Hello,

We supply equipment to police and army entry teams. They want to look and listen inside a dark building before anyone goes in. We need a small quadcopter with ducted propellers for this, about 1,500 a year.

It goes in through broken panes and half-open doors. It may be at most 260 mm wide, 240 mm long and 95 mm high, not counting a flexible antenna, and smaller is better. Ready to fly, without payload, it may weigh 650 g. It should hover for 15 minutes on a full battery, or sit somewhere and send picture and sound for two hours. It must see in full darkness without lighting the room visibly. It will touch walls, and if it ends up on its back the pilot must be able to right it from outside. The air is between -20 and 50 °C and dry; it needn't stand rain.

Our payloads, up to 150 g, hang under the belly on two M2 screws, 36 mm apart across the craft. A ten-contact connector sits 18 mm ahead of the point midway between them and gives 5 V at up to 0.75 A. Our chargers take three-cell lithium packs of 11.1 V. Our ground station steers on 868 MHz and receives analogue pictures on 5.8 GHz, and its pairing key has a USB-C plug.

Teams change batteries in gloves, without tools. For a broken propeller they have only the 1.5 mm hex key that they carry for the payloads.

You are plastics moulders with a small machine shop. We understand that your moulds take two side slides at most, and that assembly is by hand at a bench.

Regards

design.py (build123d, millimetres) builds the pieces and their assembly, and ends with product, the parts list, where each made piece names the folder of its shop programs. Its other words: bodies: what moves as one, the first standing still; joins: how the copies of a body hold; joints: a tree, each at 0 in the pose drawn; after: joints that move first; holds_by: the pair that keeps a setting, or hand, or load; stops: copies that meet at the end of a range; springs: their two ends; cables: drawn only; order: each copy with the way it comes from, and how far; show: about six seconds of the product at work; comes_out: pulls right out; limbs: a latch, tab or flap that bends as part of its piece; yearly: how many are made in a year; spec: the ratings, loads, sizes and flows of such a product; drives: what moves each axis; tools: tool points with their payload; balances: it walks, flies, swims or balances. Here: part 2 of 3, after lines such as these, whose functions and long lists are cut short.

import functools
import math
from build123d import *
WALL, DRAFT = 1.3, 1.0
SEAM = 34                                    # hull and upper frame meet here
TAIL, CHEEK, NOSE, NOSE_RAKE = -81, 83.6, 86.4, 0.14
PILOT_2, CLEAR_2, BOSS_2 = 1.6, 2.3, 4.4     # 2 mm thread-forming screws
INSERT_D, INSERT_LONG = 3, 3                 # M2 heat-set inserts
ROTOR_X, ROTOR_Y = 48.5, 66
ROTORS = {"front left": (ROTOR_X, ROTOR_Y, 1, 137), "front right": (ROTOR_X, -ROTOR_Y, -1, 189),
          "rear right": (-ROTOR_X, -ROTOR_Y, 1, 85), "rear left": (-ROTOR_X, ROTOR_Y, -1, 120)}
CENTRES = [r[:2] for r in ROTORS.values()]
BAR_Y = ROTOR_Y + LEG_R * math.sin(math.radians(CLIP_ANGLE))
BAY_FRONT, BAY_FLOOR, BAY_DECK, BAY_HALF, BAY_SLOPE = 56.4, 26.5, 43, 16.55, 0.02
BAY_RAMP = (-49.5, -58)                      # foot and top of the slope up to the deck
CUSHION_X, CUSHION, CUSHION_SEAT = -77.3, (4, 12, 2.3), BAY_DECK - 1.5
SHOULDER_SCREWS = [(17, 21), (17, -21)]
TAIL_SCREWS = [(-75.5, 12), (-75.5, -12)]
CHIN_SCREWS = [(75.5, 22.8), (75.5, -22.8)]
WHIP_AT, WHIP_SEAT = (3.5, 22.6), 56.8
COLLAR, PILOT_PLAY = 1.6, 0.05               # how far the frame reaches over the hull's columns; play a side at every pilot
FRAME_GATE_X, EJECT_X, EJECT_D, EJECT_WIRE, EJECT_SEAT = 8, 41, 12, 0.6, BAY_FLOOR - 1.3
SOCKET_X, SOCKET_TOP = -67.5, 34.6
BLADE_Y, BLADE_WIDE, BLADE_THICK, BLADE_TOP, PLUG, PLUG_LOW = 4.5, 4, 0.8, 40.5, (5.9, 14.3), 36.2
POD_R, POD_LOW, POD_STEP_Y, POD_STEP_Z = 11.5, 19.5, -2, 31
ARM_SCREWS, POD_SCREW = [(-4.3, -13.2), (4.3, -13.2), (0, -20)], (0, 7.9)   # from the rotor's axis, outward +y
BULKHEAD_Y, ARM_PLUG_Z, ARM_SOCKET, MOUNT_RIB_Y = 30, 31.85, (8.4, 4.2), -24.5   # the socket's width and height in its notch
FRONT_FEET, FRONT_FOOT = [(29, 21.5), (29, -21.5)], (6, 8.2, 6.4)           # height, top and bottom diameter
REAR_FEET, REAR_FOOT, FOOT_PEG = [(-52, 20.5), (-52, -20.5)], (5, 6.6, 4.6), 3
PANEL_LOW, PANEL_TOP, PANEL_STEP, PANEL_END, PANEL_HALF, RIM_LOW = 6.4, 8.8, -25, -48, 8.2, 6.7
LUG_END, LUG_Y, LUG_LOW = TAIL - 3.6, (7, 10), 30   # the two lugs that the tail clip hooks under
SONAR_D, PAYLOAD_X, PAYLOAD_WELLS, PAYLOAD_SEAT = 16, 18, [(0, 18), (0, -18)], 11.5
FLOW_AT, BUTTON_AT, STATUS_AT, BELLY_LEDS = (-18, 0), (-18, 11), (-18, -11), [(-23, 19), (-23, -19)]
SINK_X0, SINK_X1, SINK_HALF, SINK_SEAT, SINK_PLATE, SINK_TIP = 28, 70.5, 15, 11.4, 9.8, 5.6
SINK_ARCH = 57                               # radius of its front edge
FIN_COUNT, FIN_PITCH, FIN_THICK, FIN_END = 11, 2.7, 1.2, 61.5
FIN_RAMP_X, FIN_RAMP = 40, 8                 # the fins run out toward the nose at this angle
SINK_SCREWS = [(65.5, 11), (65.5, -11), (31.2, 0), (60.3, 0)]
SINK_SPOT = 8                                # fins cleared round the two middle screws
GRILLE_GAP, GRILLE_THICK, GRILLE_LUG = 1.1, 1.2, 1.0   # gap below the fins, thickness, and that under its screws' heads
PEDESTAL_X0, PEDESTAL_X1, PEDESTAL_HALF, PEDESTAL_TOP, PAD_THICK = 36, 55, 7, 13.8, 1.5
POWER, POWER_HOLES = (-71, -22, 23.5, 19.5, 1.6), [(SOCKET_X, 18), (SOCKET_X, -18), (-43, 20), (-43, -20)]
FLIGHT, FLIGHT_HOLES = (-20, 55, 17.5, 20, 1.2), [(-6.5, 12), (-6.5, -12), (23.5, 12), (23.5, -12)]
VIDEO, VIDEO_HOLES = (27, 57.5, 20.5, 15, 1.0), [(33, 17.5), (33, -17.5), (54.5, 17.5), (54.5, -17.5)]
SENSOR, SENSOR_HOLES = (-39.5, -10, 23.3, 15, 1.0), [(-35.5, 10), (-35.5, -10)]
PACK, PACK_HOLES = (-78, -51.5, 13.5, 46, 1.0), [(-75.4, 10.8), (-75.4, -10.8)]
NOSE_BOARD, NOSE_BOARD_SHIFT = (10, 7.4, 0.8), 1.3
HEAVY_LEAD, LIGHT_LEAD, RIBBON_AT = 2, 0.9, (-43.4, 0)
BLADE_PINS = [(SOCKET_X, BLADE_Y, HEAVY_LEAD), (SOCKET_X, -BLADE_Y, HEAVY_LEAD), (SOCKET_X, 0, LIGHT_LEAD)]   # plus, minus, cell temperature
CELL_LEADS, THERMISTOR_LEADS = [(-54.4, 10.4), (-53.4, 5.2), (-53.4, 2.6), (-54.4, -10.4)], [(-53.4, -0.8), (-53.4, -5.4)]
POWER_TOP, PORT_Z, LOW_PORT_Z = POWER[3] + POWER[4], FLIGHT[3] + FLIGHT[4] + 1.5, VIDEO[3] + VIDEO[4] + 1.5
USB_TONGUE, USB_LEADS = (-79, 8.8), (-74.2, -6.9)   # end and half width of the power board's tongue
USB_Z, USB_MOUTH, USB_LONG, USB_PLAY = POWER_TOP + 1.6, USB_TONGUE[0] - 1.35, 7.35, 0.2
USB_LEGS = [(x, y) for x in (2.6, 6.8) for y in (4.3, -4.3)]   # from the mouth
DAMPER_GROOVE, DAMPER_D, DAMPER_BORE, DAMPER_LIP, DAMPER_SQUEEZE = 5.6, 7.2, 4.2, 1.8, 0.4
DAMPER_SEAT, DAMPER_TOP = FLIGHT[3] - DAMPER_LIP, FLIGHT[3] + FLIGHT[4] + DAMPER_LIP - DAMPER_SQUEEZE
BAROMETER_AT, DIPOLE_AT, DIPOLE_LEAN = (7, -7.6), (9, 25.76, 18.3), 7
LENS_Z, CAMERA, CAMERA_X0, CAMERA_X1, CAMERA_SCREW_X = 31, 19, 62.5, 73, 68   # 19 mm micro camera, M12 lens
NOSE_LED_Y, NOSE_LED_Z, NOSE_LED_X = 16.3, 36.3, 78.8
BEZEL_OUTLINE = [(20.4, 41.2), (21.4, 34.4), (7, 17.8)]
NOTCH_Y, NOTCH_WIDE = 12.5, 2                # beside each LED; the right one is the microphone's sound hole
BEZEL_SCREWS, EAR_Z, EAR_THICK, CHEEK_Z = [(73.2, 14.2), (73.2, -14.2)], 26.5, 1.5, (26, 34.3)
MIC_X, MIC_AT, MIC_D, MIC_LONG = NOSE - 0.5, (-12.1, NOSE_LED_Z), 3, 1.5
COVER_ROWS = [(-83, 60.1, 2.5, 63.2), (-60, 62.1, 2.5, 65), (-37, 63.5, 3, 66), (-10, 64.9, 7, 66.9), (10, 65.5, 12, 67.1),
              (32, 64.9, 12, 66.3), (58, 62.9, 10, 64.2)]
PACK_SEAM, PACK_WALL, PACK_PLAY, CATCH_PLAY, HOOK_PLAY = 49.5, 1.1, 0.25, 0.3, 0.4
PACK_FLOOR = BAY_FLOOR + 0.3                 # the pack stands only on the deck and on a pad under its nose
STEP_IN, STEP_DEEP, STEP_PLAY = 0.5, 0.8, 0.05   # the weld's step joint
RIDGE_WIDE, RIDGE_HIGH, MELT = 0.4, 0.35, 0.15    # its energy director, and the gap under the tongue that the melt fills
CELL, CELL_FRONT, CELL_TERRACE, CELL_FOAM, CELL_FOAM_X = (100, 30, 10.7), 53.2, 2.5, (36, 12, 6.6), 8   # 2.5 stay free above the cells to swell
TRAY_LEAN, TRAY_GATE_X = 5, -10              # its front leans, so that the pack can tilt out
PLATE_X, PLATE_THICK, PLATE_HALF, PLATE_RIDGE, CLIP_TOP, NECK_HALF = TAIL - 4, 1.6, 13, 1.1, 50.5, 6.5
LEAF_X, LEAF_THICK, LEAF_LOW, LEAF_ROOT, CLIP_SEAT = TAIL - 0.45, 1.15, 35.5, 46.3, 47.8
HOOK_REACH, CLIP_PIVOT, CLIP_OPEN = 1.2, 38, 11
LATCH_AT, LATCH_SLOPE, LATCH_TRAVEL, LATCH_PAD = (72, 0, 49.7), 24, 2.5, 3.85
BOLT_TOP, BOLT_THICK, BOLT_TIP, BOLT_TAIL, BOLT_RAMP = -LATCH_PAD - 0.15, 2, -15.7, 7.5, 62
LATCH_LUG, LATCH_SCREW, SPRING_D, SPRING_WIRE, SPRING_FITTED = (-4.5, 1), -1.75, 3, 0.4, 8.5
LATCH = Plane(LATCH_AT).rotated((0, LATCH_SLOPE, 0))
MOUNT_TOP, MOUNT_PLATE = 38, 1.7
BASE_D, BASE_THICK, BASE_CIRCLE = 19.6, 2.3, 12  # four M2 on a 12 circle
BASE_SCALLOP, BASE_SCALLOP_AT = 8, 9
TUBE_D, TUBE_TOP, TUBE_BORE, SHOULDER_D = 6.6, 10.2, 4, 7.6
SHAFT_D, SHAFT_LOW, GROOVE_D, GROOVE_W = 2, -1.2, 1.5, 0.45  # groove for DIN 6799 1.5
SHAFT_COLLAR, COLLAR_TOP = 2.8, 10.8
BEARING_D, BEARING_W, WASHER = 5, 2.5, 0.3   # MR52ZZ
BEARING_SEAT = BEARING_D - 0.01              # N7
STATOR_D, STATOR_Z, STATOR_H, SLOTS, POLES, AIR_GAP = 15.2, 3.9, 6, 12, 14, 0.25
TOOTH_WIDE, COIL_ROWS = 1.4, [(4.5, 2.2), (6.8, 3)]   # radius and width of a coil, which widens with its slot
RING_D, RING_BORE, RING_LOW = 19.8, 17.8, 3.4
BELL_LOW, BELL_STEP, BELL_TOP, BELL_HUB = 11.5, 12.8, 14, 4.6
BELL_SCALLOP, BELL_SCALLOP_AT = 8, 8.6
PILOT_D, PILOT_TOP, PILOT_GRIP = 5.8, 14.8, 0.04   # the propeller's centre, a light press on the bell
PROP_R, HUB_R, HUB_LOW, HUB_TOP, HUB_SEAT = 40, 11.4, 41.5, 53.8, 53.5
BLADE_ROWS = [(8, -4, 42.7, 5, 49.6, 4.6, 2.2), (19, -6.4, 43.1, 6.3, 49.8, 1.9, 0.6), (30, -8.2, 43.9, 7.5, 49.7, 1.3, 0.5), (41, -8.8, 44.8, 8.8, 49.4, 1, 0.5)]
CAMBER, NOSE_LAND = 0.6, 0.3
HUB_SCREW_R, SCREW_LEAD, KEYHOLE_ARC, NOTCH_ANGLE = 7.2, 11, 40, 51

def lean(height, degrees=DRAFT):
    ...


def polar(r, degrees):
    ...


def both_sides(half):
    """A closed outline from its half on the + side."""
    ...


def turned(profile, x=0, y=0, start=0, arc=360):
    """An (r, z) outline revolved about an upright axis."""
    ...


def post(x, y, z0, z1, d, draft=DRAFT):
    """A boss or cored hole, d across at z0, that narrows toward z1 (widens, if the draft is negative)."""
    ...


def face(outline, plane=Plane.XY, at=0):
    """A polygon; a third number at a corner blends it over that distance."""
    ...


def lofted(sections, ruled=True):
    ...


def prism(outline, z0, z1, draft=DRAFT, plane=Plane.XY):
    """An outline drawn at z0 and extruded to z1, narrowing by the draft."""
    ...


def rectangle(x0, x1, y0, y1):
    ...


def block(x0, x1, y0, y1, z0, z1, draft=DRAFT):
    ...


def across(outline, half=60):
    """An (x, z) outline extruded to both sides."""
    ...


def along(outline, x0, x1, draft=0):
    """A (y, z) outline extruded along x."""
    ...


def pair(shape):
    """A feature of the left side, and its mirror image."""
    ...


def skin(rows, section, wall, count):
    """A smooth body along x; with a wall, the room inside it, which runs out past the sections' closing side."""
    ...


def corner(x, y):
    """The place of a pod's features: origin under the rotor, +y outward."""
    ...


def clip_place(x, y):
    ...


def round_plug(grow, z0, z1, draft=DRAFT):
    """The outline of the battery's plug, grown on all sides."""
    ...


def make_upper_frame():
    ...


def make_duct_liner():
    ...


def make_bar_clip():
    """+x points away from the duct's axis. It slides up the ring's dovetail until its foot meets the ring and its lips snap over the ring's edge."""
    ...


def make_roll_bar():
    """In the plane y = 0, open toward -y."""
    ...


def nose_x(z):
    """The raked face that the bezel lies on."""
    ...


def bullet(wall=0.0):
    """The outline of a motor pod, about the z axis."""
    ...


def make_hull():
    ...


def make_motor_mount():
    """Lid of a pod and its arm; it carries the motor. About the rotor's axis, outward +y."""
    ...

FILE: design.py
def make_pod_cap():
    """The outer, lower quarter of a pod."""
    slot = [(-2.1, POD_SCREW[1] - 2.2, 2), (2.1, POD_SCREW[1] - 2.2, 2), (2.1, 14), (-2.1, 14)]
    with BuildPart() as cap:
        add(bullet().rotate(Axis.Z, -90))
        add(block(-15, 15, POD_STEP_Y + 0.1, 15, POD_STEP_Z, 15, 0.6), mode=Mode.INTERSECT)
        add(bullet(WALL).rotate(Axis.Z, -90) & block(-15, 15, POD_STEP_Y + 1.4, POD_SCREW[1] - 3.5, SEAM, 20), mode=Mode.SUBTRACT)
        add([prism(slot, POD_STEP_Z - WALL, 17, -DRAFT), post(*POD_SCREW, 25, SEAM, CLEAR_2, 0)], mode=Mode.SUBTRACT)
    return cap.part


def foot(high, top, bottom):
    with BuildPart() as rubber:
        add(turned([(0, 0), (bottom / 2, 0), (top / 2, high), (0, high)]))
        fillet(rubber.edges().sort_by(Axis.Z)[0], 0.8)
        with Locations((0, 0, high)):
            Hole(FOOT_PEG / 2 + 0.03, 3.2)
    return rubber.part


def make_front_foot():
    return foot(*FRONT_FOOT)


def make_rear_foot():
    return foot(*REAR_FOOT)


def sink_profile():
    """The extrusion's section: plate, fins below it, pedestal above it."""
    fins = []
    for k in range(FIN_COUNT):
        y = (k - (FIN_COUNT - 1) / 2) * FIN_PITCH
        fins += [(y - FIN_THICK / 2, SINK_PLATE), (y - FIN_THICK / 2, SINK_TIP), (y + FIN_THICK / 2, SINK_TIP), (y + FIN_THICK / 2, SINK_PLATE)]
    return [*fins, *both_sides([(SINK_HALF, SINK_PLATE), (SINK_HALF, SINK_SEAT), (PEDESTAL_HALF, SINK_SEAT), (PEDESTAL_HALF, PEDESTAL_TOP)])]


def make_heat_sink():
    with BuildPart() as sink:
        with BuildSketch(Plane.YZ.offset(SINK_X0)):
            Polygon(*sink_profile(), align=None)
        extrude(amount=SINK_X1 - SINK_X0)
        add(post(SINK_X1 - SINK_ARCH, 0, 0, 20, 2 * SINK_ARCH, 0), mode=Mode.INTERSECT)
        ramp = [(FIN_RAMP_X, SINK_TIP), (FIN_END, SINK_TIP + lean(FIN_END - FIN_RAMP_X, FIN_RAMP)), (FIN_END, SINK_PLATE), (75, SINK_PLATE), (75, 0), (FIN_RAMP_X, 0)]
        add(across(ramp), mode=Mode.SUBTRACT)
        add([block(a, b, -SINK_HALF, SINK_HALF, SINK_SEAT, 20, 0) for a, b in ((SINK_X0, PEDESTAL_X0), (PEDESTAL_X1, SINK_X1))], mode=Mode.SUBTRACT)
        for (x, y), end in zip(SINK_SCREWS[2:], (SINK_X0 - 5, FIN_END + 5)):
            with BuildSketch(Plane.XY.offset(SINK_PLATE)):
                with Locations(((x + end) / 2, y)):
                    SlotCenterToCenter(abs(end - x), SINK_SPOT)
            extrude(amount=-5, mode=Mode.SUBTRACT)
        with Locations(*((x, y, SINK_SEAT) for x, y in SINK_SCREWS)):
            Hole(CLEAR_2 / 2)
    return sink.part


def make_fin_grille():
    """It keeps hands off the hot fins, and hangs on three of the sink's screws."""
    top, rear, riser = SINK_TIP - GRILLE_GAP, SINK_X0 + 0.1, FIN_END + 0.5
    low, lug = top - GRILLE_THICK, SINK_PLATE - GRILLE_LUG
    up = lambda x: lean(x - FIN_RAMP_X, FIN_RAMP)
    with BuildPart() as grille:
        add(across([(rear, top), (FIN_RAMP_X, top), (riser, top + up(riser)), (riser + 0.05, SINK_PLATE), (SINK_X1, SINK_PLATE), (SINK_X1, lug),
                    (riser + 1.25, lug), (riser + 1.15, low + up(riser + 1.15)), (FIN_RAMP_X, low), (rear, low)], SINK_HALF - 0.7))
        add(post(SINK_X1 - SINK_ARCH, 0, 0, 20, 2 * (SINK_ARCH - 0.3), 0), mode=Mode.INTERSECT)
        add([block(x0, x1, y - 1.5, y + 1.5, low - 1, SINK_PLATE + 1) for y in (-9, -4.5, 0, 4.5, 9)
             for x0, x1 in ((30, 46.5), (48, 61 if abs(y) == 9 else 66.5))], mode=Mode.SUBTRACT)
        # the rear screw's head lies deep in a pillar between the fins
        add(post(*SINK_SCREWS[2], low, SINK_PLATE, 7.2) & block(rear, 40, -5, 5, low, SINK_PLATE))
        add(post(*SINK_SCREWS[2], lug, low - 1, 4.2, -DRAFT), mode=Mode.SUBTRACT)
        add([post(x, y, lug - 1, SINK_PLATE + 1, CLEAR_2, 0) for x, y in SINK_SCREWS[:3]], mode=Mode.SUBTRACT)
    return grille.part


def camera_hole():
    return Plane.XZ * post(CAMERA_SCREW_X, LENS_Z, -9, -13, CLEAR_2, 0)


def make_nose_bezel():
    front = lambda z: nose_x(z) + 1.5
    outline = both_sides([(y, z, 2) for y, z in BEZEL_OUTLINE])
    with BuildPart() as bezel:
        add(along(outline, 83, 91, 2))
        add(across([(80, 15), (80, 44), (front(44), 44), (front(15), 15)]), mode=Mode.INTERSECT)
        add(Plane.YZ * turned([(0, NOSE - 1), (9.8, NOSE - 1), (9.1, NOSE + 2.3), (0, NOSE + 2.3)], 0, LENS_Z))
        add(across([(nose_x(14), 14), (NOSE, SEAM), (NOSE - lean(11), SEAM + 11), (79, SEAM + 11), (79, 14)]), mode=Mode.SUBTRACT)
        # cradles of the LEDs, and cheeks that hold the camera, each with an ear that is screwed down on the hull
        add(pair(along(rectangle(NOSE_LED_Y - 1.7, NOSE_LED_Y + 1.7, NOSE_LED_Z - 3.9, NOSE_LED_Z - 1.2), NOSE + 0.3, NOSE - 2.8)))
        add(pair(along(rectangle(CAMERA / 2 - 0.1, CAMERA / 2 + 1.45, *CHEEK_Z), NOSE + 0.3, CAMERA_SCREW_X - 3.5, 0.6)))
        (x, y), r = BEZEL_SCREWS[0], CLEAR_2 / 2
        add(pair(prism(rectangle(x - 3, x + 3, EAR_Z - 0.04, EAR_Z + EAR_THICK + 0.04), -CAMERA / 2 - 0.6, -y - 2.6, 0.55, Plane.XZ)))
        slot = post(x, y, EAR_Z - 1, LENS_Z, CLEAR_2, 0) + prism([(x - r, y), (x + r, y), (x + r + 0.1, y + 4), (x - r - 0.1, y + 4)], EAR_Z - 1, LENS_Z, 0)
        add([*pair(slot), *pair(camera_hole())], mode=Mode.SUBTRACT)
        # a collar holds the microphone by its side, with its inlet free behind the notch; the glue round it and the LED shuts the notch off from the hull
        y, z = MIC_AT
        add(along([(y - 2.8, z - 2.6), (y + 2.4, z - 2.6), (y + 2.4, z + 2.6, 2), (y - 2.8, z + 2.6)], NOSE + 0.3, MIC_X - MIC_LONG - 0.3, DRAFT))
        seat = MIC_D / 2 + 0.03
        add(Plane.YZ * turned([(0, MIC_X), (seat, MIC_X), (seat + 0.02, MIC_X - MIC_LONG), (seat + 0.32, MIC_X - MIC_LONG - 0.3), (0, MIC_X - MIC_LONG - 0.3)], y, z), mode=Mode.SUBTRACT)
        add(Plane.YZ * turned([(0, 83), (7.8, 83), (8, 90), (0, 90)], 0, LENS_Z), mode=Mode.SUBTRACT)
        for side in (1, -1):
            add(Plane.YZ * turned([(0, 80), (2.59, 80), (2.52, NOSE), (2.57, 91), (0, 91)], side * NOSE_LED_Y, NOSE_LED_Z), mode=Mode.SUBTRACT)
        with BuildSketch(Plane.YZ.offset(MIC_X - MIC_LONG - 0.4)):
            with Locations(*((side * (NOTCH_Y + NOSE_LED_Y) / 2, NOSE_LED_Z) for side in (1, -1))):
                SlotCenterToCenter(NOSE_LED_Y - NOTCH_Y, NOTCH_WIDE)
        extrude(amount=7, mode=Mode.SUBTRACT)
    return bezel.part


# ---------------------------------------------------------------- battery pack and its latches
PACK_HALF = BAY_HALF - PACK_PLAY + BAY_SLOPE * (PACK_SEAM - BAY_FLOOR)
PACK_FRONT = BAY_FRONT - PACK_PLAY + BAY_SLOPE * (PACK_SEAM - BAY_FLOOR)
POCKET_X, POCKET_HALF = PACK_FRONT - 2, 3.3  # the bolt's pocket, walled off from the cells
CELL_REAR, CELL_LOW = CELL_FRONT - CELL[0], PACK_FLOOR + PACK_WALL


def cover_section(edge, ridge, crown):
    return both_sides([(PACK_HALF, PACK_SEAM), (PACK_HALF - 0.025 * (edge - PACK_SEAM), edge, 0.5), (ridge, crown - 0.02 * ridge, 1), (0, crown + 0.02 * ridge, 6)])


def cover_body(wall=0.0):
    low = PACK_SEAM - 2
    ends = [(TAIL + wall - lean(2), low), (PACK_FRONT - wall + lean(2), low), (PACK_FRONT - wall - lean(20), PACK_SEAM + 20), (TAIL + wall + lean(20), PACK_SEAM + 20)]
    return skin(COVER_ROWS, cover_section, wall, 12) & across(ends)


def rim(inward):
    """The pack's outline at its seam, moved inward."""
    return rectangle(TAIL + inward, PACK_FRONT - inward, inward - PACK_HALF, PACK_HALF - inward)


def weld_gaps(grow):
    """The step joint runs all round, but for the tail clip and the bolt's pocket."""
    return [block(x - 2, x + 2, -half - grow, half + grow, PACK_SEAM - 2, PACK_SEAM + 1, draft) for x, half, draft in ((TAIL, NECK_HALF - 1, -3 if grow else 3), (PACK_FRONT, POCKET_HALF + 1, -3 if grow else 3))]


def make_battery_cover():
    """Its tongue goes into the tray's step, which places it, and is welded there; its rim is the weld's stop."""
    tip = PACK_SEAM - STEP_DEEP + MELT
    with BuildPart() as tongue:
        add(prism(rim(STEP_IN + STEP_PLAY), PACK_SEAM, tip, 3))
        add(prism(rim(PACK_WALL - 0.02), PACK_SEAM, tip, -0.6), mode=Mode.SUBTRACT)
        add(weld_gaps(1.3), mode=Mode.SUBTRACT)
    with BuildPart() as cover:
        add(cover_body())
        add(cover_body(PACK_WALL), mode=Mode.SUBTRACT)
        add(tongue.part)
        # the bolt's pocket runs up to the cover's top, since a roof just above the bolt would catch in the mould
        add(block(POCKET_X - 1, PACK_FRONT - 0.5, -POCKET_HALF - 1.05, POCKET_HALF + 1.05, PACK_SEAM, 63.9, -0.6))
        add(block(POCKET_X, PACK_FRONT + 1, -POCKET_HALF, POCKET_HALF, PACK_SEAM - 1, 63), mode=Mode.SUBTRACT)
        for x, y in PACK_HOLES:              # posts that keep the board down on the tray's pegs
            add(post(x, y, PACK[3] + PACK[4] + 0.15, 66, BOSS_2, -0.6) & (cover_body(PACK_WALL / 2) + block(-90, 0, -20, 20, PACK[3], PACK_SEAM, 0)))
            add(post(x, y, PACK[3], 60.5, 2.2, 0.6), mode=Mode.SUBTRACT)
    return cover.part


def tray_body(wall=0.0):
    top, floor, deck_z, (foot, head) = PACK_SEAM + wall, PACK_FLOOR + wall, BAY_DECK + wall, (x + PACK_PLAY + 0.6 * wall for x in BAY_RAMP)
    half, down = PACK_HALF - wall, lambda z: BAY_SLOPE * (PACK_SEAM - z)
    front = lambda z: PACK_FRONT - wall - math.tan(math.radians(TRAY_LEAN)) * (PACK_SEAM - z)
    side = [(front(top), top), (front(floor), floor, 1.4 - wall), (foot, floor), (head, deck_z), (TAIL + wall + down(deck_z), deck_z), (TAIL + wall + down(top), top)]
    return across(side) & along(both_sides([(half - down(55), 55), (half - down(24), 24)]), -90, 90)


def clip_notch():
    # In the tray's rear wall. Its floor sets the tail clip's height and takes the hook's pull
    return block(TAIL, TAIL + 2, -NECK_HALF - PILOT_PLAY, NECK_HALF + PILOT_PLAY, CLIP_SEAT, PACK_SEAM + 1, -3.5)


def director():
    """The ridge on the floor of the tray's step, drawn as moulded: the weld melts its tip, which here stands in the cover's tongue."""
    middle, low = (STEP_IN + lean(STEP_DEEP, 3) + PACK_WALL) / 2, PACK_SEAM - STEP_DEEP
    flank = lambda way: lofted([face(rim(middle + way * RIDGE_WIDE / 2), at=low), face(rim(middle + way * 0.02), at=low + RIDGE_HIGH)])
    return flank(-1).cut(flank(1), *weld_gaps(1.5))


def make_battery_tray():
    with BuildPart() as tray:
        add(tray_body())
        add(tray_body(PACK_WALL), mode=Mode.SUBTRACT)
        add([prism(rim(STEP_IN), PACK_SEAM, PACK_SEAM - STEP_DEEP, 3).cut(*weld_gaps(0)), clip_notch()], mode=Mode.SUBTRACT)
        add(director())
        add([block(EJECT_X - 8, EJECT_X + 8, -12, 12, PACK_FLOOR, BAY_FLOOR, 30), post(TRAY_GATE_X, 0, PACK_FLOOR, BAY_FLOOR, 4.5, 30)])
        add([turned([(0, BAY_DECK + 0.5), (2, BAY_DECK + 0.5), (1.95, PACK[3]), (1, PACK[3]), (1, PACK[3] + 1.6), (0.7, PACK[3] + 2.2), (0, PACK[3] + 2.2)], x, y) for x, y in PACK_HOLES])
        # the floor of the bolt's pocket, with the land that the bolt bears on
        bolt = LATCH.from_local_coords((BOLT_TIP, 0, BOLT_TOP - BOLT_THICK))
        add(block(POCKET_X - 1, PACK_FRONT + 1, -POCKET_HALF - 1.05, POCKET_HALF + 1.05, PACK_SEAM, BAY_FLOOR, -0.55) & tray_body(STEP_IN / 2))
        add(block(POCKET_X + 0.4, PACK_FRONT, 0.4 - POCKET_HALF, POCKET_HALF - 0.4, PACK_SEAM, bolt.Z - lean(PACK_FRONT - bolt.X, LATCH_SLOPE) - CATCH_PLAY))
        # a tapered collar guards the plug and leads it into the deck; the plug bears under the floor, and the board on a sleeve above it
        add([round_plug(1.6, BAY_DECK, PLUG_LOW - 0.2, 3.7), round_plug(0.4, BAY_DECK + 0.5, PACK[3])])
        add([round_plug(PILOT_PLAY, BAY_DECK, PLUG_LOW - 1, -0.7), round_plug(-0.75, BAY_DECK, PACK[3] + 1, -0.6)], mode=Mode.SUBTRACT)
    return tray.part


def make_tail_clip():
    """A saddle astride the pack's rear wall, a leaf that hangs from it, and a plate that rocks on the leaf's lower end. A finger presses the plate's ridge
    toward the pack with 4 N; its hook, 1.2 under the hull's lugs, then swings out by 1.7, and the saddle stops it at 1% of strain in the leaf."""
    back, inside, shut = LEAF_X - LEAF_THICK, TAIL + PACK_WALL + 0.03, PACK_SEAM - 0.15
    out, hook, tip = PLATE_X - PLATE_THICK, LUG_LOW - HOOK_PLAY, LUG_END + HOOK_REACH
    ridge, low = out - PLATE_RIDGE, hook - 3
    sideways = lambda outline, half: pair(prism(outline, 0, half, 0.55, Plane.XZ))
    with BuildPart() as clip:
        add(sideways([(PLATE_X, CLIP_TOP), (PLATE_X, hook - 0.15), (tip, hook), (tip, hook - 0.6), (PLATE_X, low), (out, low), (out, CLIP_TOP - 3.4), (ridge, CLIP_TOP - 2.2),
                      (ridge, CLIP_TOP, 0.6)], PLATE_HALF))
        add(prism([(TAIL, -PLATE_HALF), (TAIL, PLATE_HALF), (out + 0.3, PLATE_HALF), (ridge - 0.2, 0, 2), (out + 0.3, -PLATE_HALF)], low - 1, CLIP_TOP + 1, 0), mode=Mode.INTERSECT)
        add(along(both_sides([(LUG_Y[1] + 0.3, low - 1), (LUG_Y[1] + 0.7, CLIP_PIVOT), (PLATE_HALF - 0.4, 43, 2), (PLATE_HALF - 0.1, CLIP_TOP + 1)]), TAIL, ridge - 1), mode=Mode.INTERSECT)
        saddle = [(TAIL, LEAF_ROOT), (TAIL, CLIP_SEAT), (inside + 0.02, CLIP_SEAT), (inside + 0.09, BAY_DECK + 1.5), (inside + 1.3, BAY_DECK + 1.5), (inside + 1.3, CLIP_TOP),
                  (inside, CLIP_TOP), (inside, shut), (TAIL, shut), (TAIL, CLIP_TOP), (back, CLIP_TOP)]
        leaf = [(back, LEAF_LOW, 0.6), (PLATE_X - 0.5, LEAF_LOW), (PLATE_X - 0.5, LEAF_LOW - 1.5), (LEAF_X, LEAF_LOW - 1.5, 1.2), (LEAF_X, LEAF_ROOT - 0.6)]
        add(sideways([*saddle, *leaf], NECK_HALF))
    return clip.part


def make_latch_slider():
    """The shield on the nose; x runs down the nose, z out of it."""
    with BuildPart() as slider:
        add(prism([(x, y, cut) for y, x, cut in both_sides([(6.6, -8.6, 1.8), (7.6, -3, 4), (3.6, 12.4, 3.2)])], 0.05, 1.4, 12))
        add(block(*LATCH_LUG, -2.2, 2.2, 0.05, BOLT_TOP, 0))
        add(post(LATCH_SCREW, 0, BOLT_TOP, 0.5, PILOT_2, 0), mode=Mode.SUBTRACT)
    return slider.part


def make_latch_bolt():
    # Under the nose, in the slider's frame. The pack's leaning front, going in, pushes it back
    low = BOLT_TOP - BOLT_THICK
    with BuildPart() as bolt:
        add(across([(BOLT_TAIL, BOLT_TOP), (BOLT_TIP + lean(BOLT_THICK - 0.5, 90 - BOLT_RAMP), BOLT_TOP), (BOLT_TIP, low + 0.5), (BOLT_TIP, low), (BOLT_TAIL, low)], 4))
        add(prism([(x, y) for y, x in both_sides([(2.9, BOLT_TIP - 1), (2.9, -9), (3.6, -7), (3.6, 3), (2, BOLT_TAIL + 0.5)])], low, BOLT_TOP + 0.5), mode=Mode.INTERSECT)
        with Locations((LATCH_SCREW, 0, BOLT_TOP)):
            Hole(CLEAR_2 / 2)
    return bolt.part


def make_latch_spring():
    # The room that the coil fills
    with BuildPart() as spring:
        with BuildSketch():
            Circle(SPRING_D / 2)
            Circle(SPRING_D / 2 - SPRING_WIRE, mode=Mode.SUBTRACT)
        extrude(amount=SPRING_FITTED)
    return spring.part


def make_eject_spring():
    # The room that the conical coil fills, pressed flat
    r, high = EJECT_D / 2, BAY_FLOOR - EJECT_SEAT
    with BuildPart() as spring:
        add(turned([(r, 0), (r, EJECT_WIRE), (r - EJECT_WIRE, EJECT_WIRE), (2.5, high), (2.5 - EJECT_WIRE, high), (2.5 - EJECT_WIRE, high - EJECT_WIRE), (r - EJECT_WIRE, 0)]))
    return spring.part


# ---------------------------------------------------------------- rotors
def blade_face(x, y0, z0, y1, z1, thick, land):
    """An aerofoil: a round nose, thickest at a third of the chord, and a thin trailing edge that flares into the hub."""
    y, z, bulge = (y0 + y1) / 2, (z0 + z1) / 2 + CAMBER * 9 / 4, (thick - (land + NOSE_LAND) / 8) * 2 / 3
    with BuildSketch(Plane.YZ.offset(x)) as section:
        with BuildLine():
            for side in (1, -1):
                Bezier((y1, z1 + side * NOSE_LAND / 2), (y1, z1 + side * bulge), (y, z + side * bulge), (y0, z0 + side * land / 2))
            Line((y1, z1 + NOSE_LAND / 2), (y1, z1 - NOSE_LAND / 2))
            Line((y0, z0 - land / 2), (y0, z0 + land / 2))
        make_face()
    return section.sketch.face()


def under_blade():
    """What lies below the middle of a blade; there the hub's wall leans the other way."""
    sections = []
    for x, y0, z0, y1, z1, *_ in BLADE_ROWS:
        with BuildSketch(Plane.YZ.offset(x)) as section:
            with BuildLine():
                ThreePointArc((y0, z0), ((y0 + y1) / 2, (z0 + z1) / 2 + CAMBER), (y1, z1))
                Polyline((y1, z1), (y1 + 0.5, z1 - 0.1), (y1 + 1.1, HUB_LOW - 1), (y0 - 0.7, HUB_LOW - 1), (y0 - 0.4, z0 - 0.1), (y0, z0))
            make_face()
        sections.append(section.sketch.face())
    return lofted(sections, ruled=False)


def hub_notch():
    """A cooling notch in the hub's shoulder."""
    return Rot(0, 0, NOTCH_ANGLE) * lofted([face([(6.8, 0, 2.4), (13, -3.4), (13, 3.4)], at=HUB_TOP - 4.6), face([(5.8, 0, 2.6), (13, -5.6), (13, 5.6)], at=HUB_TOP - 3.2),
                                             face([(5.5, 0, 2.6), (13, -6), (13, 6)], at=HUB_TOP + 1)])


def propeller(hand):
    """Anticlockwise for hand 1, its mirror image for -1. Its centre hole places it, and its skirt runs clear of the bell; each is balanced to 0.02 g mm."""
    bell = MOUNT_TOP + BELL_TOP
    flare = HUB_R + 0.3
    with BuildPart() as prop:
        add(turned([(0, HUB_LOW), (flare, HUB_LOW), (HUB_R, HUB_TOP, 1.5), (0, HUB_TOP)]))
        blade = lofted([blade_face(*row) for row in BLADE_ROWS], ruled=False) & post(0, 0, 35, 60, 2 * PROP_R, 0)
        root = post(0, 0, HUB_LOW, HUB_TOP, 2 * flare + 0.16, -0.7) & under_blade()
        with PolarLocations(0, 3):
            add(blade)
        with PolarLocations(0, 3):
            add(root)
        add(post(0, 0, bell, HUB_LOW - 1, RING_D + 0.12, -0.8), mode=Mode.SUBTRACT)
        with BuildSketch(Plane.XY.offset(bell)) as keyholes:
            for k in range(3):
                with BuildLine(mode=Mode.PRIVATE) as way:
                    CenterArc((0, 0), HUB_SCREW_R, SCREW_LEAD + 120 * k, -KEYHOLE_ARC)
                SlotArc(way.edge(), CLEAR_2)
            with PolarLocations(HUB_SCREW_R, 3, SCREW_LEAD - KEYHOLE_ARC):
                Circle(2.05)
        extrude(amount=3, mode=Mode.SUBTRACT)
        centre = HUB_TOP + 1 if hand < 0 else MOUNT_TOP + PILOT_TOP + 0.1
        add(turned([(0, bell), (PILOT_D / 2 + 0.2, bell), (PILOT_D / 2, bell + 0.2), (PILOT_D / 2, centre), (0, centre)]), mode=Mode.SUBTRACT)
        add([post(*polar(HUB_SCREW_R, SCREW_LEAD + 120 * k), HUB_SEAT, HUB_TOP + 1, 4.1, 0) for k in range(3)], mode=Mode.SUBTRACT)
        with PolarLocations(0, 3):
            add(hub_notch(), mode=Mode.SUBTRACT)
        if hand < 0:
            mirror(about=Plane.XZ, mode=Mode.REPLACE)
    return prop.part


def make_propeller_ccw():
    return propeller(1)


def make_propeller_cw():
    return propeller(-1)


def make_motor_base():
    r, bore, seat = BASE_D / 2, TUBE_BORE / 2, BEARING_SEAT / 2
    with BuildPart() as base:
        add(turned([(seat + 0.2, 0), (r - 0.3, 0), (r, 0.3), (r, BASE_THICK), (SHOULDER_D / 2, BASE_THICK), (SHOULDER_D / 2, STATOR_Z), (TUBE_D / 2, STATOR_Z),
                    (TUBE_D / 2, TUBE_TOP - 0.3), (TUBE_D / 2 - 0.3, TUBE_TOP), (seat + 0.2, TUBE_TOP), (seat, TUBE_TOP - 0.2), (seat, TUBE_TOP - BEARING_W), (bore, TUBE_TOP - BEARING_W),
                    (bore, WASHER + BEARING_W), (seat, WASHER + BEARING_W), (seat, 0.2)]))
        with PolarLocations(BASE_SCALLOP_AT, 4):
            Hole(BASE_SCALLOP / 2)
        with PolarLocations(BASE_CIRCLE / 2, 4, 45):
            Hole(1)                          # M2
    return base.part


def make_motor_bell():
    """Three spokes; the propeller's screws stand on them, the first on +x. With ring and magnets glued on, the rotor is balanced to 0.02 g mm with putty."""
    spigot, pilot = RING_BORE / 2 - 0.02, (PILOT_D + PILOT_GRIP) / 2
    with BuildPart() as bell:
        add(turned([(SHAFT_D / 2, COLLAR_TOP), (BELL_HUB / 2, COLLAR_TOP), (BELL_HUB / 2, BELL_LOW), (spigot - 0.3, BELL_LOW), (spigot, BELL_LOW + 0.3),
                    (spigot, BELL_STEP), (RING_D / 2, BELL_STEP), (RING_D / 2, BELL_TOP - 0.3), (RING_D / 2 - 0.3, BELL_TOP),
                    (pilot, BELL_TOP), (pilot, PILOT_TOP - 0.2), (pilot - 0.2, PILOT_TOP), (SHAFT_D / 2, PILOT_TOP)]))
        with PolarLocations(BELL_SCALLOP_AT, 3, 60):
            Hole(BELL_SCALLOP / 2)
        with PolarLocations(HUB_SCREW_R, 3):
            Hole(1)                          # M2
    return bell.part


def make_flux_ring():
    with BuildPart() as ring:
        with BuildSketch(Plane.XY.offset(RING_LOW)):
            Circle(RING_D / 2)
            Circle(RING_BORE / 2, mode=Mode.SUBTRACT)
        extrude(amount=BELL_STEP - RING_LOW)
        chamfer(ring.edges().filter_by(GeomType.CIRCLE), 0.2)
    return ring.part


def make_motor_shaft():
    """The end in the bell is 0.02 over size, and is pressed in up to the collar; collar and groove set the end play."""
    run, seat = SHAFT_D / 2, SHAFT_D / 2 + 0.01
    with BuildPart() as shaft:
        add(turned([(0, SHAFT_LOW), (run - 0.2, SHAFT_LOW), (run, SHAFT_LOW + 0.2), (run, -GROOVE_W), (GROOVE_D / 2, -GROOVE_W), (GROOVE_D / 2, 0), (run, 0),
                    (run, TUBE_TOP), (SHAFT_COLLAR / 2, TUBE_TOP), (SHAFT_COLLAR / 2, COLLAR_TOP), (seat, COLLAR_TOP), (seat, PILOT_TOP - 0.4), (seat - 0.3, PILOT_TOP - 0.1), (0, PILOT_TOP - 0.1)]))
    return shaft.part


# ---------------------------------------------------------------- boards, bare
def board(size, holes, d=2.2, leads=()):
    x0, x1, half, _, thick = size
    with BuildPart() as plate:
        with BuildSketch():
            with Locations(((x0 + x1) / 2, 0)):
                RectangleRounded(x1 - x0, 2 * half, 2)
            for x, y, hole in (*((x, y, d) for x, y in holes), *leads):
                with Locations((x, y)):
                    Circle(hole / 2, mode=Mode.SUBTRACT)
        extrude(amount=thick)
    return plate.part

def make_power_board():
    """A tongue between the tail's columns carries the USB socket."""
    end, half = USB_TONGUE
    with BuildPart() as plate:
        add(board(POWER, POWER_HOLES, leads=BLADE_PINS))
        with BuildSketch():
            with Locations(((end + POWER[0]) / 2 + 1, 0)):
                RectangleRounded(POWER[0] - end + 2, 2 * half, 2)
            with Locations(*((USB_MOUTH + x, y) for x, y in USB_LEGS)):
                SlotOverall(1.4, 0.6, mode=Mode.SUBTRACT)
        extrude(amount=POWER[4])
        fillet([e for e in plate.edges().filter_by(Axis.Z) if abs(e.center().X - POWER[0]) < 0.01 and abs(abs(e.center().Y) - half) < 0.01], 1)
    return plate.part


def make_flight_board():
    return board(FLIGHT, FLIGHT_HOLES, DAMPER_GROOVE)


def make_video_board():
    return board(VIDEO, VIDEO_HOLES)


def make_sensor_board():
    return board(SENSOR, SENSOR_HOLES, leads=[(STATUS_AT[0] + x, STATUS_AT[1], LIGHT_LEAD) for x in (1.27, -1.27)])


def make_pack_board():
    return board(PACK, PACK_HOLES, leads=[*((x, y, HEAVY_LEAD) for x, y in CELL_LEADS[::3]), *BLADE_PINS])


def make_nose_board():
    with BuildPart() as plate:
        with BuildSketch():
            with Locations((0, -NOSE_BOARD_SHIFT)):
                RectangleRounded(*NOSE_BOARD[:2], 1)
        extrude(amount=NOSE_BOARD[2])
        with Locations((1.27, 0), (-1.27, 0)):
            Hole(0.45)
    return plate.part


# ---------------------------------------------------------------- bought parts
def make_tapping_screw(d, length, flange=0):
    """Pan head, six-lobe recess."""
    head, high = 0.95 * d, 0.83 * d
    with BuildPart() as screw:
        add(turned([(0, -length), (0.1 * d, -length), (d / 2, 0.8 * d - length), (d / 2, 0), (head, 0), (head, 0.58 * high), (0.7 * head, high), (0, high)]))
        if flange:
            Cylinder(flange / 2, 0.5, align=(Align.CENTER, Align.CENTER, Align.MIN))
        with BuildSketch(Plane.XY.offset(high)):
            RegularPolygon(0.46 * d, 6)
        extrude(amount=-0.55 * high, mode=Mode.SUBTRACT)
    return screw.part


def make_cap_screw(length=4):
    """ISO 4762 M2."""
    with BuildPart() as screw:
        add(turned([(0, -length), (0.75, -length), (1, 0.24 - length), (1, 0), (1.9, 0), (1.9, 1.8), (1.7, 2), (0, 2)]))
        with BuildSketch(Plane.XY.offset(2)):
            RegularPolygon(0.75, 6, major_radius=False)
        extrude(amount=-1.1, mode=Mode.SUBTRACT)
    return screw.part


def make_ring(bore, outside, z0, z1):
    with BuildPart() as ring:
        with BuildSketch(Plane.XY.offset(z0)):
            Circle(outside / 2)
            Circle(bore / 2, mode=Mode.SUBTRACT)
        extrude(amount=z1 - z0)
    return ring.part


def make_box(length, width, z0, z1, radius=0.3):
    with BuildPart() as box:
        with BuildSketch(Plane.XY.offset(z0)):
            RectangleRounded(length, width, radius)
        extrude(amount=z1 - z0)
    return box.part


def make_e_clip():
    with BuildPart() as clip:
        with BuildSketch():
            Circle(2)
            Circle(GROOVE_D / 2, mode=Mode.SUBTRACT)
            Polygon((0, -0.6), (2.2, -0.7), (2.2, 0.7), (0, 0.6), align=None, mode=Mode.SUBTRACT)
        extrude(amount=0.4)
    return clip.part


@functools.cache
def make_stator_core():
    with BuildPart() as core:
        with BuildSketch(Plane.XY.offset(STATOR_Z)):
            Circle(STATOR_D / 2)
            Circle(STATOR_D / 2 - 0.6, mode=Mode.SUBTRACT)
            with PolarLocations(STATOR_D / 2, SLOTS, 180 / SLOTS):
                Rectangle(2, 0.9, mode=Mode.SUBTRACT)
            with PolarLocations(5.6, SLOTS):
                Rectangle(3.2, TOOTH_WIDE)
            Circle(4.3)
            Circle(TUBE_D / 2 + 0.02, mode=Mode.SUBTRACT)
        extrude(amount=STATOR_H)
    return core.part


def make_stator_winding():
    """Twelve coils and the ring of their connections."""
    with BuildPart() as coil:
        for r, wide in COIL_ROWS:
            with BuildSketch(Plane.YZ.offset(r)):
                with Locations((0, STATOR_Z + STATOR_H / 2)):
                    RectangleRounded(wide, STATOR_H + 2, 1)
        loft(ruled=True)
    with BuildPart() as winding:
        with PolarLocations(0, SLOTS):
            add(coil.part)
        add(make_ring(9.4, 11, STATOR_Z - 0.9, STATOR_Z - 0.2))
        add(make_stator_core(), mode=Mode.SUBTRACT)
    return winding.part


def make_magnet_ring():
    # Fourteen arc magnets in their spacer comb, drawn as one piece
    with BuildPart() as magnets:
        add(make_ring(STATOR_D + 2 * AIR_GAP, RING_BORE - 0.05, STATOR_Z - 0.2, STATOR_Z + STATOR_H + 0.8))
        with BuildSketch(Plane.XY.offset(STATOR_Z - 0.2)):
            with PolarLocations(STATOR_D / 2 + 1, POLES):
                Rectangle(2.4, 0.7)
        extrude(amount=STATOR_H + 0.4, mode=Mode.SUBTRACT)
    return magnets.part


def make_front_camera():
    """Along +x, about the lens's axis."""
    with BuildPart() as camera:
        with BuildSketch(Plane.YZ.offset(CAMERA_X0)):
            RectangleRounded(CAMERA, CAMERA, 2)
        extrude(amount=CAMERA_X1 - CAMERA_X0)
        add(Plane.YZ * turned([(0, CAMERA_X1), (7.5, CAMERA_X1), (7.5, 77), (6, 77), (6, 81), (7.7, 81), (7.7, NOSE + 1.8), (6.6, NOSE + 1.8), (6.2, NOSE + 0.6), (0, NOSE + 0.6)]))
        add([Plane.XZ * post(CAMERA_SCREW_X, 0, side * 6, side * 10, 2, 0) for side in (1, -1)], mode=Mode.SUBTRACT)
    return camera.part


def make_camera_lens():
    with BuildPart() as lens:
        with BuildSketch(Plane.XZ):
            with BuildLine():
                Polyline((0, 1.6), (0, 0), (5, 0))
                RadiusArc((5, 0), (0, 1.6), -8.6)
            make_face()
        revolve(axis=Axis.Z)
    return lens.part


def make_led(d, length):
    """Leaded, with its leads cropped."""
    r = d / 2
    with BuildPart() as led:
        add(turned([(0, 0), (r + 0.4, 0), (r + 0.4, 1), (r, 1), (r, length, r - 0.3), (0, length)]))
        add([post(x, 0, 0, -1.8, 0.6, 0) for x in (1.27, -1.27)])
    return led.part


def make_belly_led():
    with BuildPart() as led:
        add(make_box(3.45, 3.45, -0.7, 0))
        add(turned([(0, -0.7), (1.4, -0.7), (1.1, -1.6), (0.4, -2), (0, -2)]))
    return led.part


def make_sonar():
    r = SONAR_D / 2
    with BuildPart() as sonar:
        add(turned([(0, 7), (r - 1.4, 7), (r - 1.4, PANEL_LOW), (r - 0.6, PANEL_LOW), (r - 0.6, PANEL_TOP), (r, PANEL_TOP), (r, 17), (0, 17)]))
        with BuildSketch(Plane.XY.offset(7)):
            Circle(0.7)
            with PolarLocations(2.6, 6):
                Circle(0.7)
            with PolarLocations(5, 12):
                Circle(0.7)
        extrude(amount=0.8, mode=Mode.SUBTRACT)
    return sonar.part


def make_stud(side, deep, d, reach):
    """A square body under a board, with a round lens or button reaching down from it."""
    with BuildPart() as stud:
        add(make_box(side, side, -deep, 0))
        add(post(0, 0, -deep, -reach, d, 0))
    return stud.part


def make_payload_connector():
    with BuildPart() as connector:
        add(make_box(5.2, 12.4, 7.4, 13))
        add(make_box(7.6, 15, PANEL_TOP, PANEL_TOP + 1))
        with BuildSketch(Plane.XY.offset(7.4)):
            with GridLocations(2, 2, 2, 5):
                Circle(0.55)
        extrude(amount=1, mode=Mode.SUBTRACT)
    return connector.part


def make_usb_socket():
    """USB-C, mouth 8.4 x 2.6; along +x from its mouth. The shell's four legs are soldered through the power board."""
    with BuildPart() as socket:
        with BuildSketch(Plane.YZ):
            SlotOverall(9, 3.2)
        extrude(amount=USB_LONG)
        add([Pos(x, y) * make_box(0.9, 0.3, -2.9, 0, 0.1) for x, y in USB_LEGS])
        with BuildSketch(Plane.YZ):
            SlotOverall(8.4, 2.6)
            Rectangle(6.6, 0.7, mode=Mode.SUBTRACT)
        extrude(amount=6.2, mode=Mode.SUBTRACT)
    return socket.part


def make_battery_socket():
    """A header with three blades, soldered through the power board."""
    with BuildPart() as socket:
        add(make_box(6, 14, POWER_TOP, SOCKET_TOP))
        for _, y, hole in BLADE_PINS:
            add(Pos(0, y) * make_box(BLADE_WIDE, BLADE_THICK, SOCKET_TOP, BLADE_TOP, 0.2))
            add(post(0, y, POWER_TOP, POWER[3] - 1, hole - 0.2, 0))
    return socket.part


def make_battery_plug():
    """Its contacts lie deep in funnelled slots and float by 0.5; the middle one tells craft and charger the cells' temperature."""
    with BuildPart() as plug:
        add([make_box(*PLUG, PLUG_LOW, BAY_DECK), make_box(PLUG[0] - 1.6, PLUG[1] - 1.6, BAY_DECK, PACK[3])])
        add([post(0, y, PACK[3], PACK[3] + PACK[4] + 1, hole - 0.2, 0) for _, y, hole in BLADE_PINS])
        slot = both_sides([(1.2, PLUG_LOW), (BLADE_THICK / 2, PLUG_LOW + 1.2), (BLADE_THICK / 2, BLADE_TOP + 1)])
        add([Pos(0, y) * along(slot, -BLADE_WIDE / 2 - 0.5, BLADE_WIDE / 2 + 0.5) for _, y, _ in BLADE_PINS], mode=Mode.SUBTRACT)
    return plug.part


def plug_nose():
    """Of a motor's plug; one corner is cut off as its key, and a barb on top locks it."""
    return prism([(-3.5, -1.3), (3.5, -1.3), (3.5, 0.4), (2.6, 1.3), (-3.5, 1.3)], 0, -3.5, 0, Plane.XZ) + along([(0.8, 1.3), (2.2, 1.65), (2.2, 1.3)], -1, 1)


def make_motor_socket():
    """Open toward +y; two grooves take the bulkhead, and a window the plug's barb."""
    half, high = ARM_SOCKET[0] / 2, ARM_SOCKET[1] / 2
    with BuildPart() as socket:
        Box(2 * half + 1.6, 7, 2 * high)
        add([plug_nose(), block(-1.2, 1.2, 0.6, 2.25, 1, high, 0), *(Rot(0, 0, a) * block(half, half + 1, -0.6, 0.6, -high, high, 0) for a in (0, 180))], mode=Mode.SUBTRACT)
    return socket.part


def make_motor_plug():
    with BuildPart() as plug:
        add([plug_nose(), Pos(0, 6.5) * make_box(8, 6, -1.8, 1.8)])
    return plug.part


def make_barometer_foam():
    # It keeps the rotors' draught off the barometer
    with BuildPart() as foam:
        add(make_box(4.2, 4.6, 0, 3))
        add(make_box(2.8, 2.8, 0, 1.1), mode=Mode.SUBTRACT)
    return foam.part


def make_whip():
    """From its collar up; it leans out a little."""
    with BuildPart() as whip:
        for x, y, z, d in ((0, 0, 0, 4.6), (-0.2, 1.2, 12, 3.7), (-0.6, 3.8, 26, 3.5), (-1.8, 10.2, 47.5, 3.5)):
            with BuildSketch(Plane((x, y, z))):
                Circle(d / 2)
        loft()
        fillet(whip.edges().sort_by(Axis.Z)[-1], 1.2)
        add(post(0, 0, 0, -7, 3.5, 0))
    return whip.part


def make_damper():
    low, high, r = DAMPER_LIP, DAMPER_LIP + FLIGHT[4], DAMPER_D / 2
    with BuildPart() as damper:
        add(turned([(DAMPER_BORE / 2, 0), (r - 0.6, 0), (r, low - 0.6), (r, low), (DAMPER_GROOVE / 2, low), (DAMPER_GROOVE / 2, high), (r, high), (r, high + 0.6),
                    (r - 0.6, high + low), (DAMPER_BORE / 2, high + low)]))
    return damper.part


def make_battery_cell():
    # With the sealed terrace at its rear end; the tabs that are folded over it aren't drawn
    with BuildPart() as cell:
        Box(*CELL, align=(Align.CENTER, Align.CENTER, Align.MIN))
        fillet(cell.edges().filter_by(Axis.X), 2)
        add(block(-CELL[0] / 2 - CELL_TERRACE, -CELL[0] / 2, 1 - CELL[1] / 2, CELL[1] / 2 - 1, CELL[2] / 2 - 0.25, CELL[2] / 2 + 0.25, 0))
    return cell.part


# ---------------------------------------------------------------- assembly
PODS = [corner(x, y) for x, y in CENTRES]
STATORS = [pod * Pos(0, 0, MOUNT_TOP) for pod in PODS]
BELLS = [Location((x, y, MOUNT_TOP), (0, 0, angle + hand * SCREW_LEAD)) for x, y, hand, angle in ROTORS.values()]
PROPS = [Location((x, y, 0), (0, 0, angle)) for x, y, _, angle in ROTORS.values()]
BEARING_SEATS = [Pos(0, 0, WASHER), Pos(0, 0, TUBE_TOP - BEARING_W)]
ARM_PLUGS = [pod * Pos(0, BULKHEAD_Y - ROTOR_Y, ARM_PLUG_Z) for pod in PODS]
UP, FORWARD, SIDES = Rot(180, 0, 0), Rot(0, 90, 0), [Rot(0, 0, 0), Rot(0, 0, 180)]
THERMISTOR_Z = CELL_LOW + CELL[2] + 2
NOSE_LEDS = [Pos(NOSE_LED_X, y, NOSE_LED_Z) * FORWARD * side for y, side in zip((NOSE_LED_Y, -NOSE_LED_Y), SIDES)]

if __name__ == "__main__":
    liner, clip, bar, mount, pod_cap = make_duct_liner(), make_bar_clip(), make_roll_bar(), make_motor_mount(), make_pod_cap()
    base, bell, flux, shaft, magnets = make_motor_base(), make_motor_bell(), make_flux_ring(), make_motor_shaft(), make_magnet_ring()
    core, winding, e_clip, washer = make_stator_core(), make_stator_winding(), make_e_clip(), make_ring(SHAFT_D + 0.05, 3.2, 0, WASHER)
    outer, inner = make_ring(3.6, BEARING_D, 0, BEARING_W), make_ring(SHAFT_D, 3.4, 0, BEARING_W)
    ccw, cw, front_foot, rear_foot = make_propeller_ccw(), make_propeller_cw(), make_front_foot(), make_rear_foot()
    cap, small, long, shell = make_cap_screw(), make_tapping_screw(2, 6), make_tapping_screw(2, 8), make_tapping_screw(2.5, 8)
    led, belly_led, nose_board, damper, cell, insert = make_led(5, 8.6), make_belly_led(), make_nose_board(), make_damper(), make_battery_cell(), make_ring(2, INSERT_D, -INSERT_LONG, 0)
    flanged, arm_socket, arm_plug = make_tapping_screw(2, 6, DAMPER_D - 1.2), make_motor_socket(), make_motor_plug()
    thermistor, grille_screw = make_box(1.2, 4, -1, 1), make_cap_screw(5)
    assembly = Compound(children=[
        Location() * make_hull(),  # Hull-1
        Location() * make_upper_frame(),  # Upper frame-1
        Location() * make_nose_bezel(),  # Nose bezel-1
        *[pod * liner for pod in PODS],  # Duct liner
        *[clip_place(x, y) * clip for x, y in CENTRES],  # Bar clip
        *[side * Pos(0, BAR_Y) * bar for side in SIDES],  # Roll bar
        *[pod * mount for pod in PODS],  # Motor mount
        *[pod * pod_cap for pod in PODS],  # Pod cap
        *[Pos(x, y) * front_foot for x, y in FRONT_FEET],  # Front foot
        *[Pos(x, y) * rear_foot for x, y in REAR_FEET],  # Rear foot
        Location() * make_heat_sink(),  # Heat sink-1
        Location() * make_fin_grille(),  # Fin grille-1
        Pos((PEDESTAL_X0 + PEDESTAL_X1) / 2, 0) * make_box(PEDESTAL_X1 - PEDESTAL_X0, 2 * PEDESTAL_HALF, PEDESTAL_TOP, PEDESTAL_TOP + PAD_THICK),  # Thermal pad-1
        *[place * base for place in STATORS],  # Motor base
        *[place * core for place in STATORS],  # Stator core
        *[place * winding for place in STATORS],  # Stator winding
        *[place * seat * outer for place in STATORS for seat in BEARING_SEATS],  # Bearing outer ring
        *[place * seat * inner for place in STATORS for seat in BEARING_SEATS],  # Bearing inner ring
        *[place * bell for place in BELLS],  # Motor bell
        *[place * flux for place in BELLS],  # Flux ring
        *[place * magnets for place in BELLS],  # Rotor magnets
        *[place * shaft for place in BELLS],  # Motor shaft
        *[place * washer for place in BELLS],  # Shaft washer
        *[place * Pos(0, 0, -0.42) * e_clip for place in STATORS],  # Shaft clip
        *[place * arm_socket for place in ARM_PLUGS],  # Motor socket
        *[place * arm_plug for place in ARM_PLUGS],  # Motor plug
        *[place * ccw for place in PROPS[0::2]],  # Propeller CCW
        *[place * cw for place in PROPS[1::2]],  # Propeller CW
        *[place * Pos(*polar(HUB_SCREW_R, 120 * k), HUB_SEAT - MOUNT_TOP) * cap for place in BELLS for k in range(3)],  # Propeller screw
        *[place * Pos(*polar(BASE_CIRCLE / 2, 45 + 90 * k), -MOUNT_PLATE) * UP * cap for place in STATORS for k in range(4)],  # Motor screw
        *[pod * Pos(x, y, MOUNT_TOP) * long for pod in PODS for x, y in ARM_SCREWS],  # Arm screw
        *[pod * Pos(*POD_SCREW, POD_STEP_Z - WALL) * UP * long for pod in PODS],  # Pod screw
        *[Pos(x, y, SEAM + 1.4) * shell for x, y in SHOULDER_SCREWS + TAIL_SCREWS],  # Shell screw
        *[Pos(x, y, SEAM - 1.4) * UP * shell for x, y in CHIN_SCREWS],  # Chin screw
        *[Pos(x, y, SINK_SEAT) * UP * insert for x, y in SINK_SCREWS],  # Heat sink insert
        Pos(*SINK_SCREWS[3], SINK_PLATE) * UP * cap,  # Heat sink screw-1
        *[Pos(x, y, SINK_PLATE - GRILLE_LUG) * UP * grille_screw for x, y in SINK_SCREWS[:3]],  # Grille screw
        Pos(0, 0, POWER[3]) * make_power_board(),  # Power board-1
        Pos(0, 0, FLIGHT[3]) * make_flight_board(),  # Flight board-1
        Pos(*BAROMETER_AT, FLIGHT[3] + FLIGHT[4]) * make_barometer_foam(),  # Barometer foam-1
        Pos(0, 0, VIDEO[3]) * make_video_board(),  # Video board-1
        Pos(0, 0, SENSOR[3]) * make_sensor_board(),  # Sensor board-1
        *[place * Pos(0, 0, -NOSE_BOARD[2]) * nose_board for place in NOSE_LEDS],  # Nose board
        *[Pos(x, y, DAMPER_SEAT) * damper for x, y in FLIGHT_HOLES],  # Board damper
        *[Pos(x, y, size[3] + size[4]) * small for holes, size in ((POWER_HOLES, POWER), (VIDEO_HOLES, VIDEO), (SENSOR_HOLES, SENSOR)) for x, y in holes],  # Board screw
        *[Pos(x, y, DAMPER_TOP) * flanged for x, y in FLIGHT_HOLES],  # Damper screw
        Pos(0, 0, LENS_Z) * make_front_camera(),  # Front camera-1
        Pos(NOSE + 0.6, 0, LENS_Z) * FORWARD * make_camera_lens(),  # Camera lens-1
        *[Pos(CAMERA_SCREW_X, side * (CAMERA / 2 + 1.27), LENS_Z) * Rot(-90 * side, 0, 0) * cap for side in (1, -1)],  # Camera screw
        *[Pos(x, y, EAR_Z + EAR_THICK + 0.02) * small for x, y in BEZEL_SCREWS],  # Bezel screw
        *[place * led for place in NOSE_LEDS],  # Nose LED
        *[Pos(x, y, SENSOR[3]) * belly_led for x, y in BELLY_LEDS],  # Belly LED
        Pos(*STATUS_AT, SENSOR[3]) * UP * make_led(3, 5.2),  # Pairing LED-1
        Pos(*BUTTON_AT, SENSOR[3]) * make_stud(6, 3.5, 3.5, 8),  # Pairing button-1
        Pos(*FLOW_AT, SENSOR[3]) * make_stud(8.5, 3.5, 7, 6.5),  # Flow camera-1
        Location() * make_sonar(),  # Sonar-1
        Pos(PAYLOAD_X, 0) * make_payload_connector(),  # Payload connector-1
        *[Pos(x, y, PAYLOAD_SEAT) * UP * insert for x, y in PAYLOAD_WELLS],  # Payload insert
        Pos(USB_MOUTH, 0, USB_Z) * make_usb_socket(),  # USB socket-1
        Pos(MIC_X, *MIC_AT) * FORWARD * post(0, 0, 0, -MIC_LONG, MIC_D, 0),  # Microphone-1
        Pos(*WHIP_AT, WHIP_SEAT) * make_whip(),  # Whip antenna-1
        Pos(*DIPOLE_AT) * Rot(90 - DIPOLE_LEAN, 0, 0) * make_box(26, 8, 0, 0.4),  # Video antenna-1
        Pos(SOCKET_X, 0) * make_battery_socket(),  # Battery socket-1
        Pos(EJECT_X, 0, EJECT_SEAT) * make_eject_spring(),  # Eject spring-1
        Pos(CUSHION_X, 0, CUSHION_SEAT) * make_box(*CUSHION[:2], 0, CUSHION[2]),  # Pack cushion-1
        LATCH.location * make_latch_slider(),  # Latch slider-1
        LATCH.location * make_latch_bolt(),  # Latch bolt-1
        LATCH.location * Pos(LATCH_SCREW, 0, BOLT_TOP - BOLT_THICK) * UP * small,  # Latch screw-1
        LATCH.location * Pos(LATCH_LUG[1], 0, -LATCH_PAD / 2) * FORWARD * make_latch_spring(),  # Latch spring-1
        Location() * make_battery_tray(),  # Battery tray-1
        Location() * make_battery_cover(),  # Battery cover-1
        Location() * make_tail_clip(),  # Tail clip-1
        *[Pos(CELL_FRONT - CELL[0] / 2, 0, CELL_LOW + k * CELL[2]) * cell for k in range(3)],  # Battery cell
        Pos(CELL_FOAM_X, 0, CELL_LOW + 3 * CELL[2]) * make_box(*CELL_FOAM[:2], 0, CELL_FOAM[2]),  # Cell foam-1
        *[Pos(CELL_REAR - 0.6, y, THERMISTOR_Z) * thermistor for _, y in THERMISTOR_LEADS],  # Cell thermistor
        Pos(0, 0, PACK[3]) * make_pack_board(),  # Pack board-1
        Pos(SOCKET_X, 0) * make_battery_plug(),  # Battery plug-1
    ])


# ---------------------------------------------------------------- product
def copies(name, count, first=1):
    return [f"{name}-{k}" for k in range(first, first + count)]


def made(name, material, finish):
    return {name: {"folder": name.lower().replace(" ", "_"), "material": material, "finish": finish}}


SAND, SLATE, BLACK = "#d6d2c2 plastic", "#66798a plastic", "black plastic"
MOTOR = "wound stator 1506, 12 slots, for a sensorless brushless motor, 3000 rpm/V, 0.21 ohm, 11.1 V, 10 A peak"
BEARING = "ball bearing MR52ZZ 2x5x2.5"
CAMERA_UNIT = "low-light micro camera 19 mm, 150 degrees, 5 V 0.8 W"
PIECES = {
    **{k: v for name in ("Hull", "Upper frame", "Nose bezel", "Bar clip", "Motor mount", "Pod cap", "Battery tray", "Battery cover", "Latch slider") for k, v in made(name, "PC", SAND).items()},
    **{k: v for name in ("Roll bar", "Propeller CCW", "Propeller CW") for k, v in made(name, "PA6-GF30", SAND).items()},
    **made("Duct liner", "PC", SLATE), **made("Tail clip", "PC", SLATE), **made("Latch bolt", "acetal (POM)", BLACK),
    **made("Fin grille", "PA6-GF30", BLACK),
    **made("Front foot", "rubber EPDM", "dark grey rubber"), **made("Rear foot", "rubber EPDM", "dark grey rubber"),
    **made("Heat sink", "aluminium 6063-T6", "black anodised aluminium"), **made("Motor base", "aluminium 7075-T6", "black anodised aluminium"),
    **made("Motor bell", "aluminium 7075-T6", "black anodised aluminium"), **made("Flux ring", "free-cutting steel 11SMnPb30", "blackened steel"),
    **made("Motor shaft", "stainless steel 420", "steel"), **made("Latch spring", "stainless steel 304", "steel"),
    **{k: v for name in ("Power board", "Flight board", "Video board", "Sensor board", "Nose board", "Pack board") for k, v in made(name, "FR4", BLACK).items()},
    "Stator core": {"bought": MOTOR, "material": "electrical steel", "finish": "steel", "grams": 4.2},
    "Stator winding": {"bought": MOTOR, "material": "copper", "finish": "copper", "grams": 2.6},
    "Rotor magnets": {"bought": "set of 14 N48SH arc magnets (150 C) in a spacer comb", "material": "neodymium", "finish": "nickel", "grams": 2.3},
    "Bearing outer ring": {"bought": BEARING, "material": "steel", "finish": "steel", "grams": 0.12},
    "Bearing inner ring": {"bought": BEARING, "material": "steel", "finish": "steel", "grams": 0.08},
    "Shaft washer": {"bought": "shim washer 2 x 3.2 x 0.3", "material": "brass", "finish": "brass", "grams": 0.01},
    "Shaft clip": {"bought": "DIN6799 1.5"},
    "Grille screw": {"bought": "ISO4762 M2x5 with locking patch", "finish": "blackened steel"},
    **{name: {"bought": "ISO4762 M2x4 with locking patch", "finish": "blackened steel"} for name in ("Propeller screw", "Motor screw", "Camera screw", "Heat sink screw")},
    **{name: {"bought": "TAPPING 2x8", "finish": "blackened steel"} for name in ("Arm screw", "Pod screw")},
    **{name: {"bought": "TAPPING 2.5x8", "finish": "blackened steel"} for name in ("Shell screw", "Chin screw")},
    **{name: {"bought": "TAPPING 2x6", "finish": "blackened steel"} for name in ("Board screw", "Bezel screw", "Latch screw")},
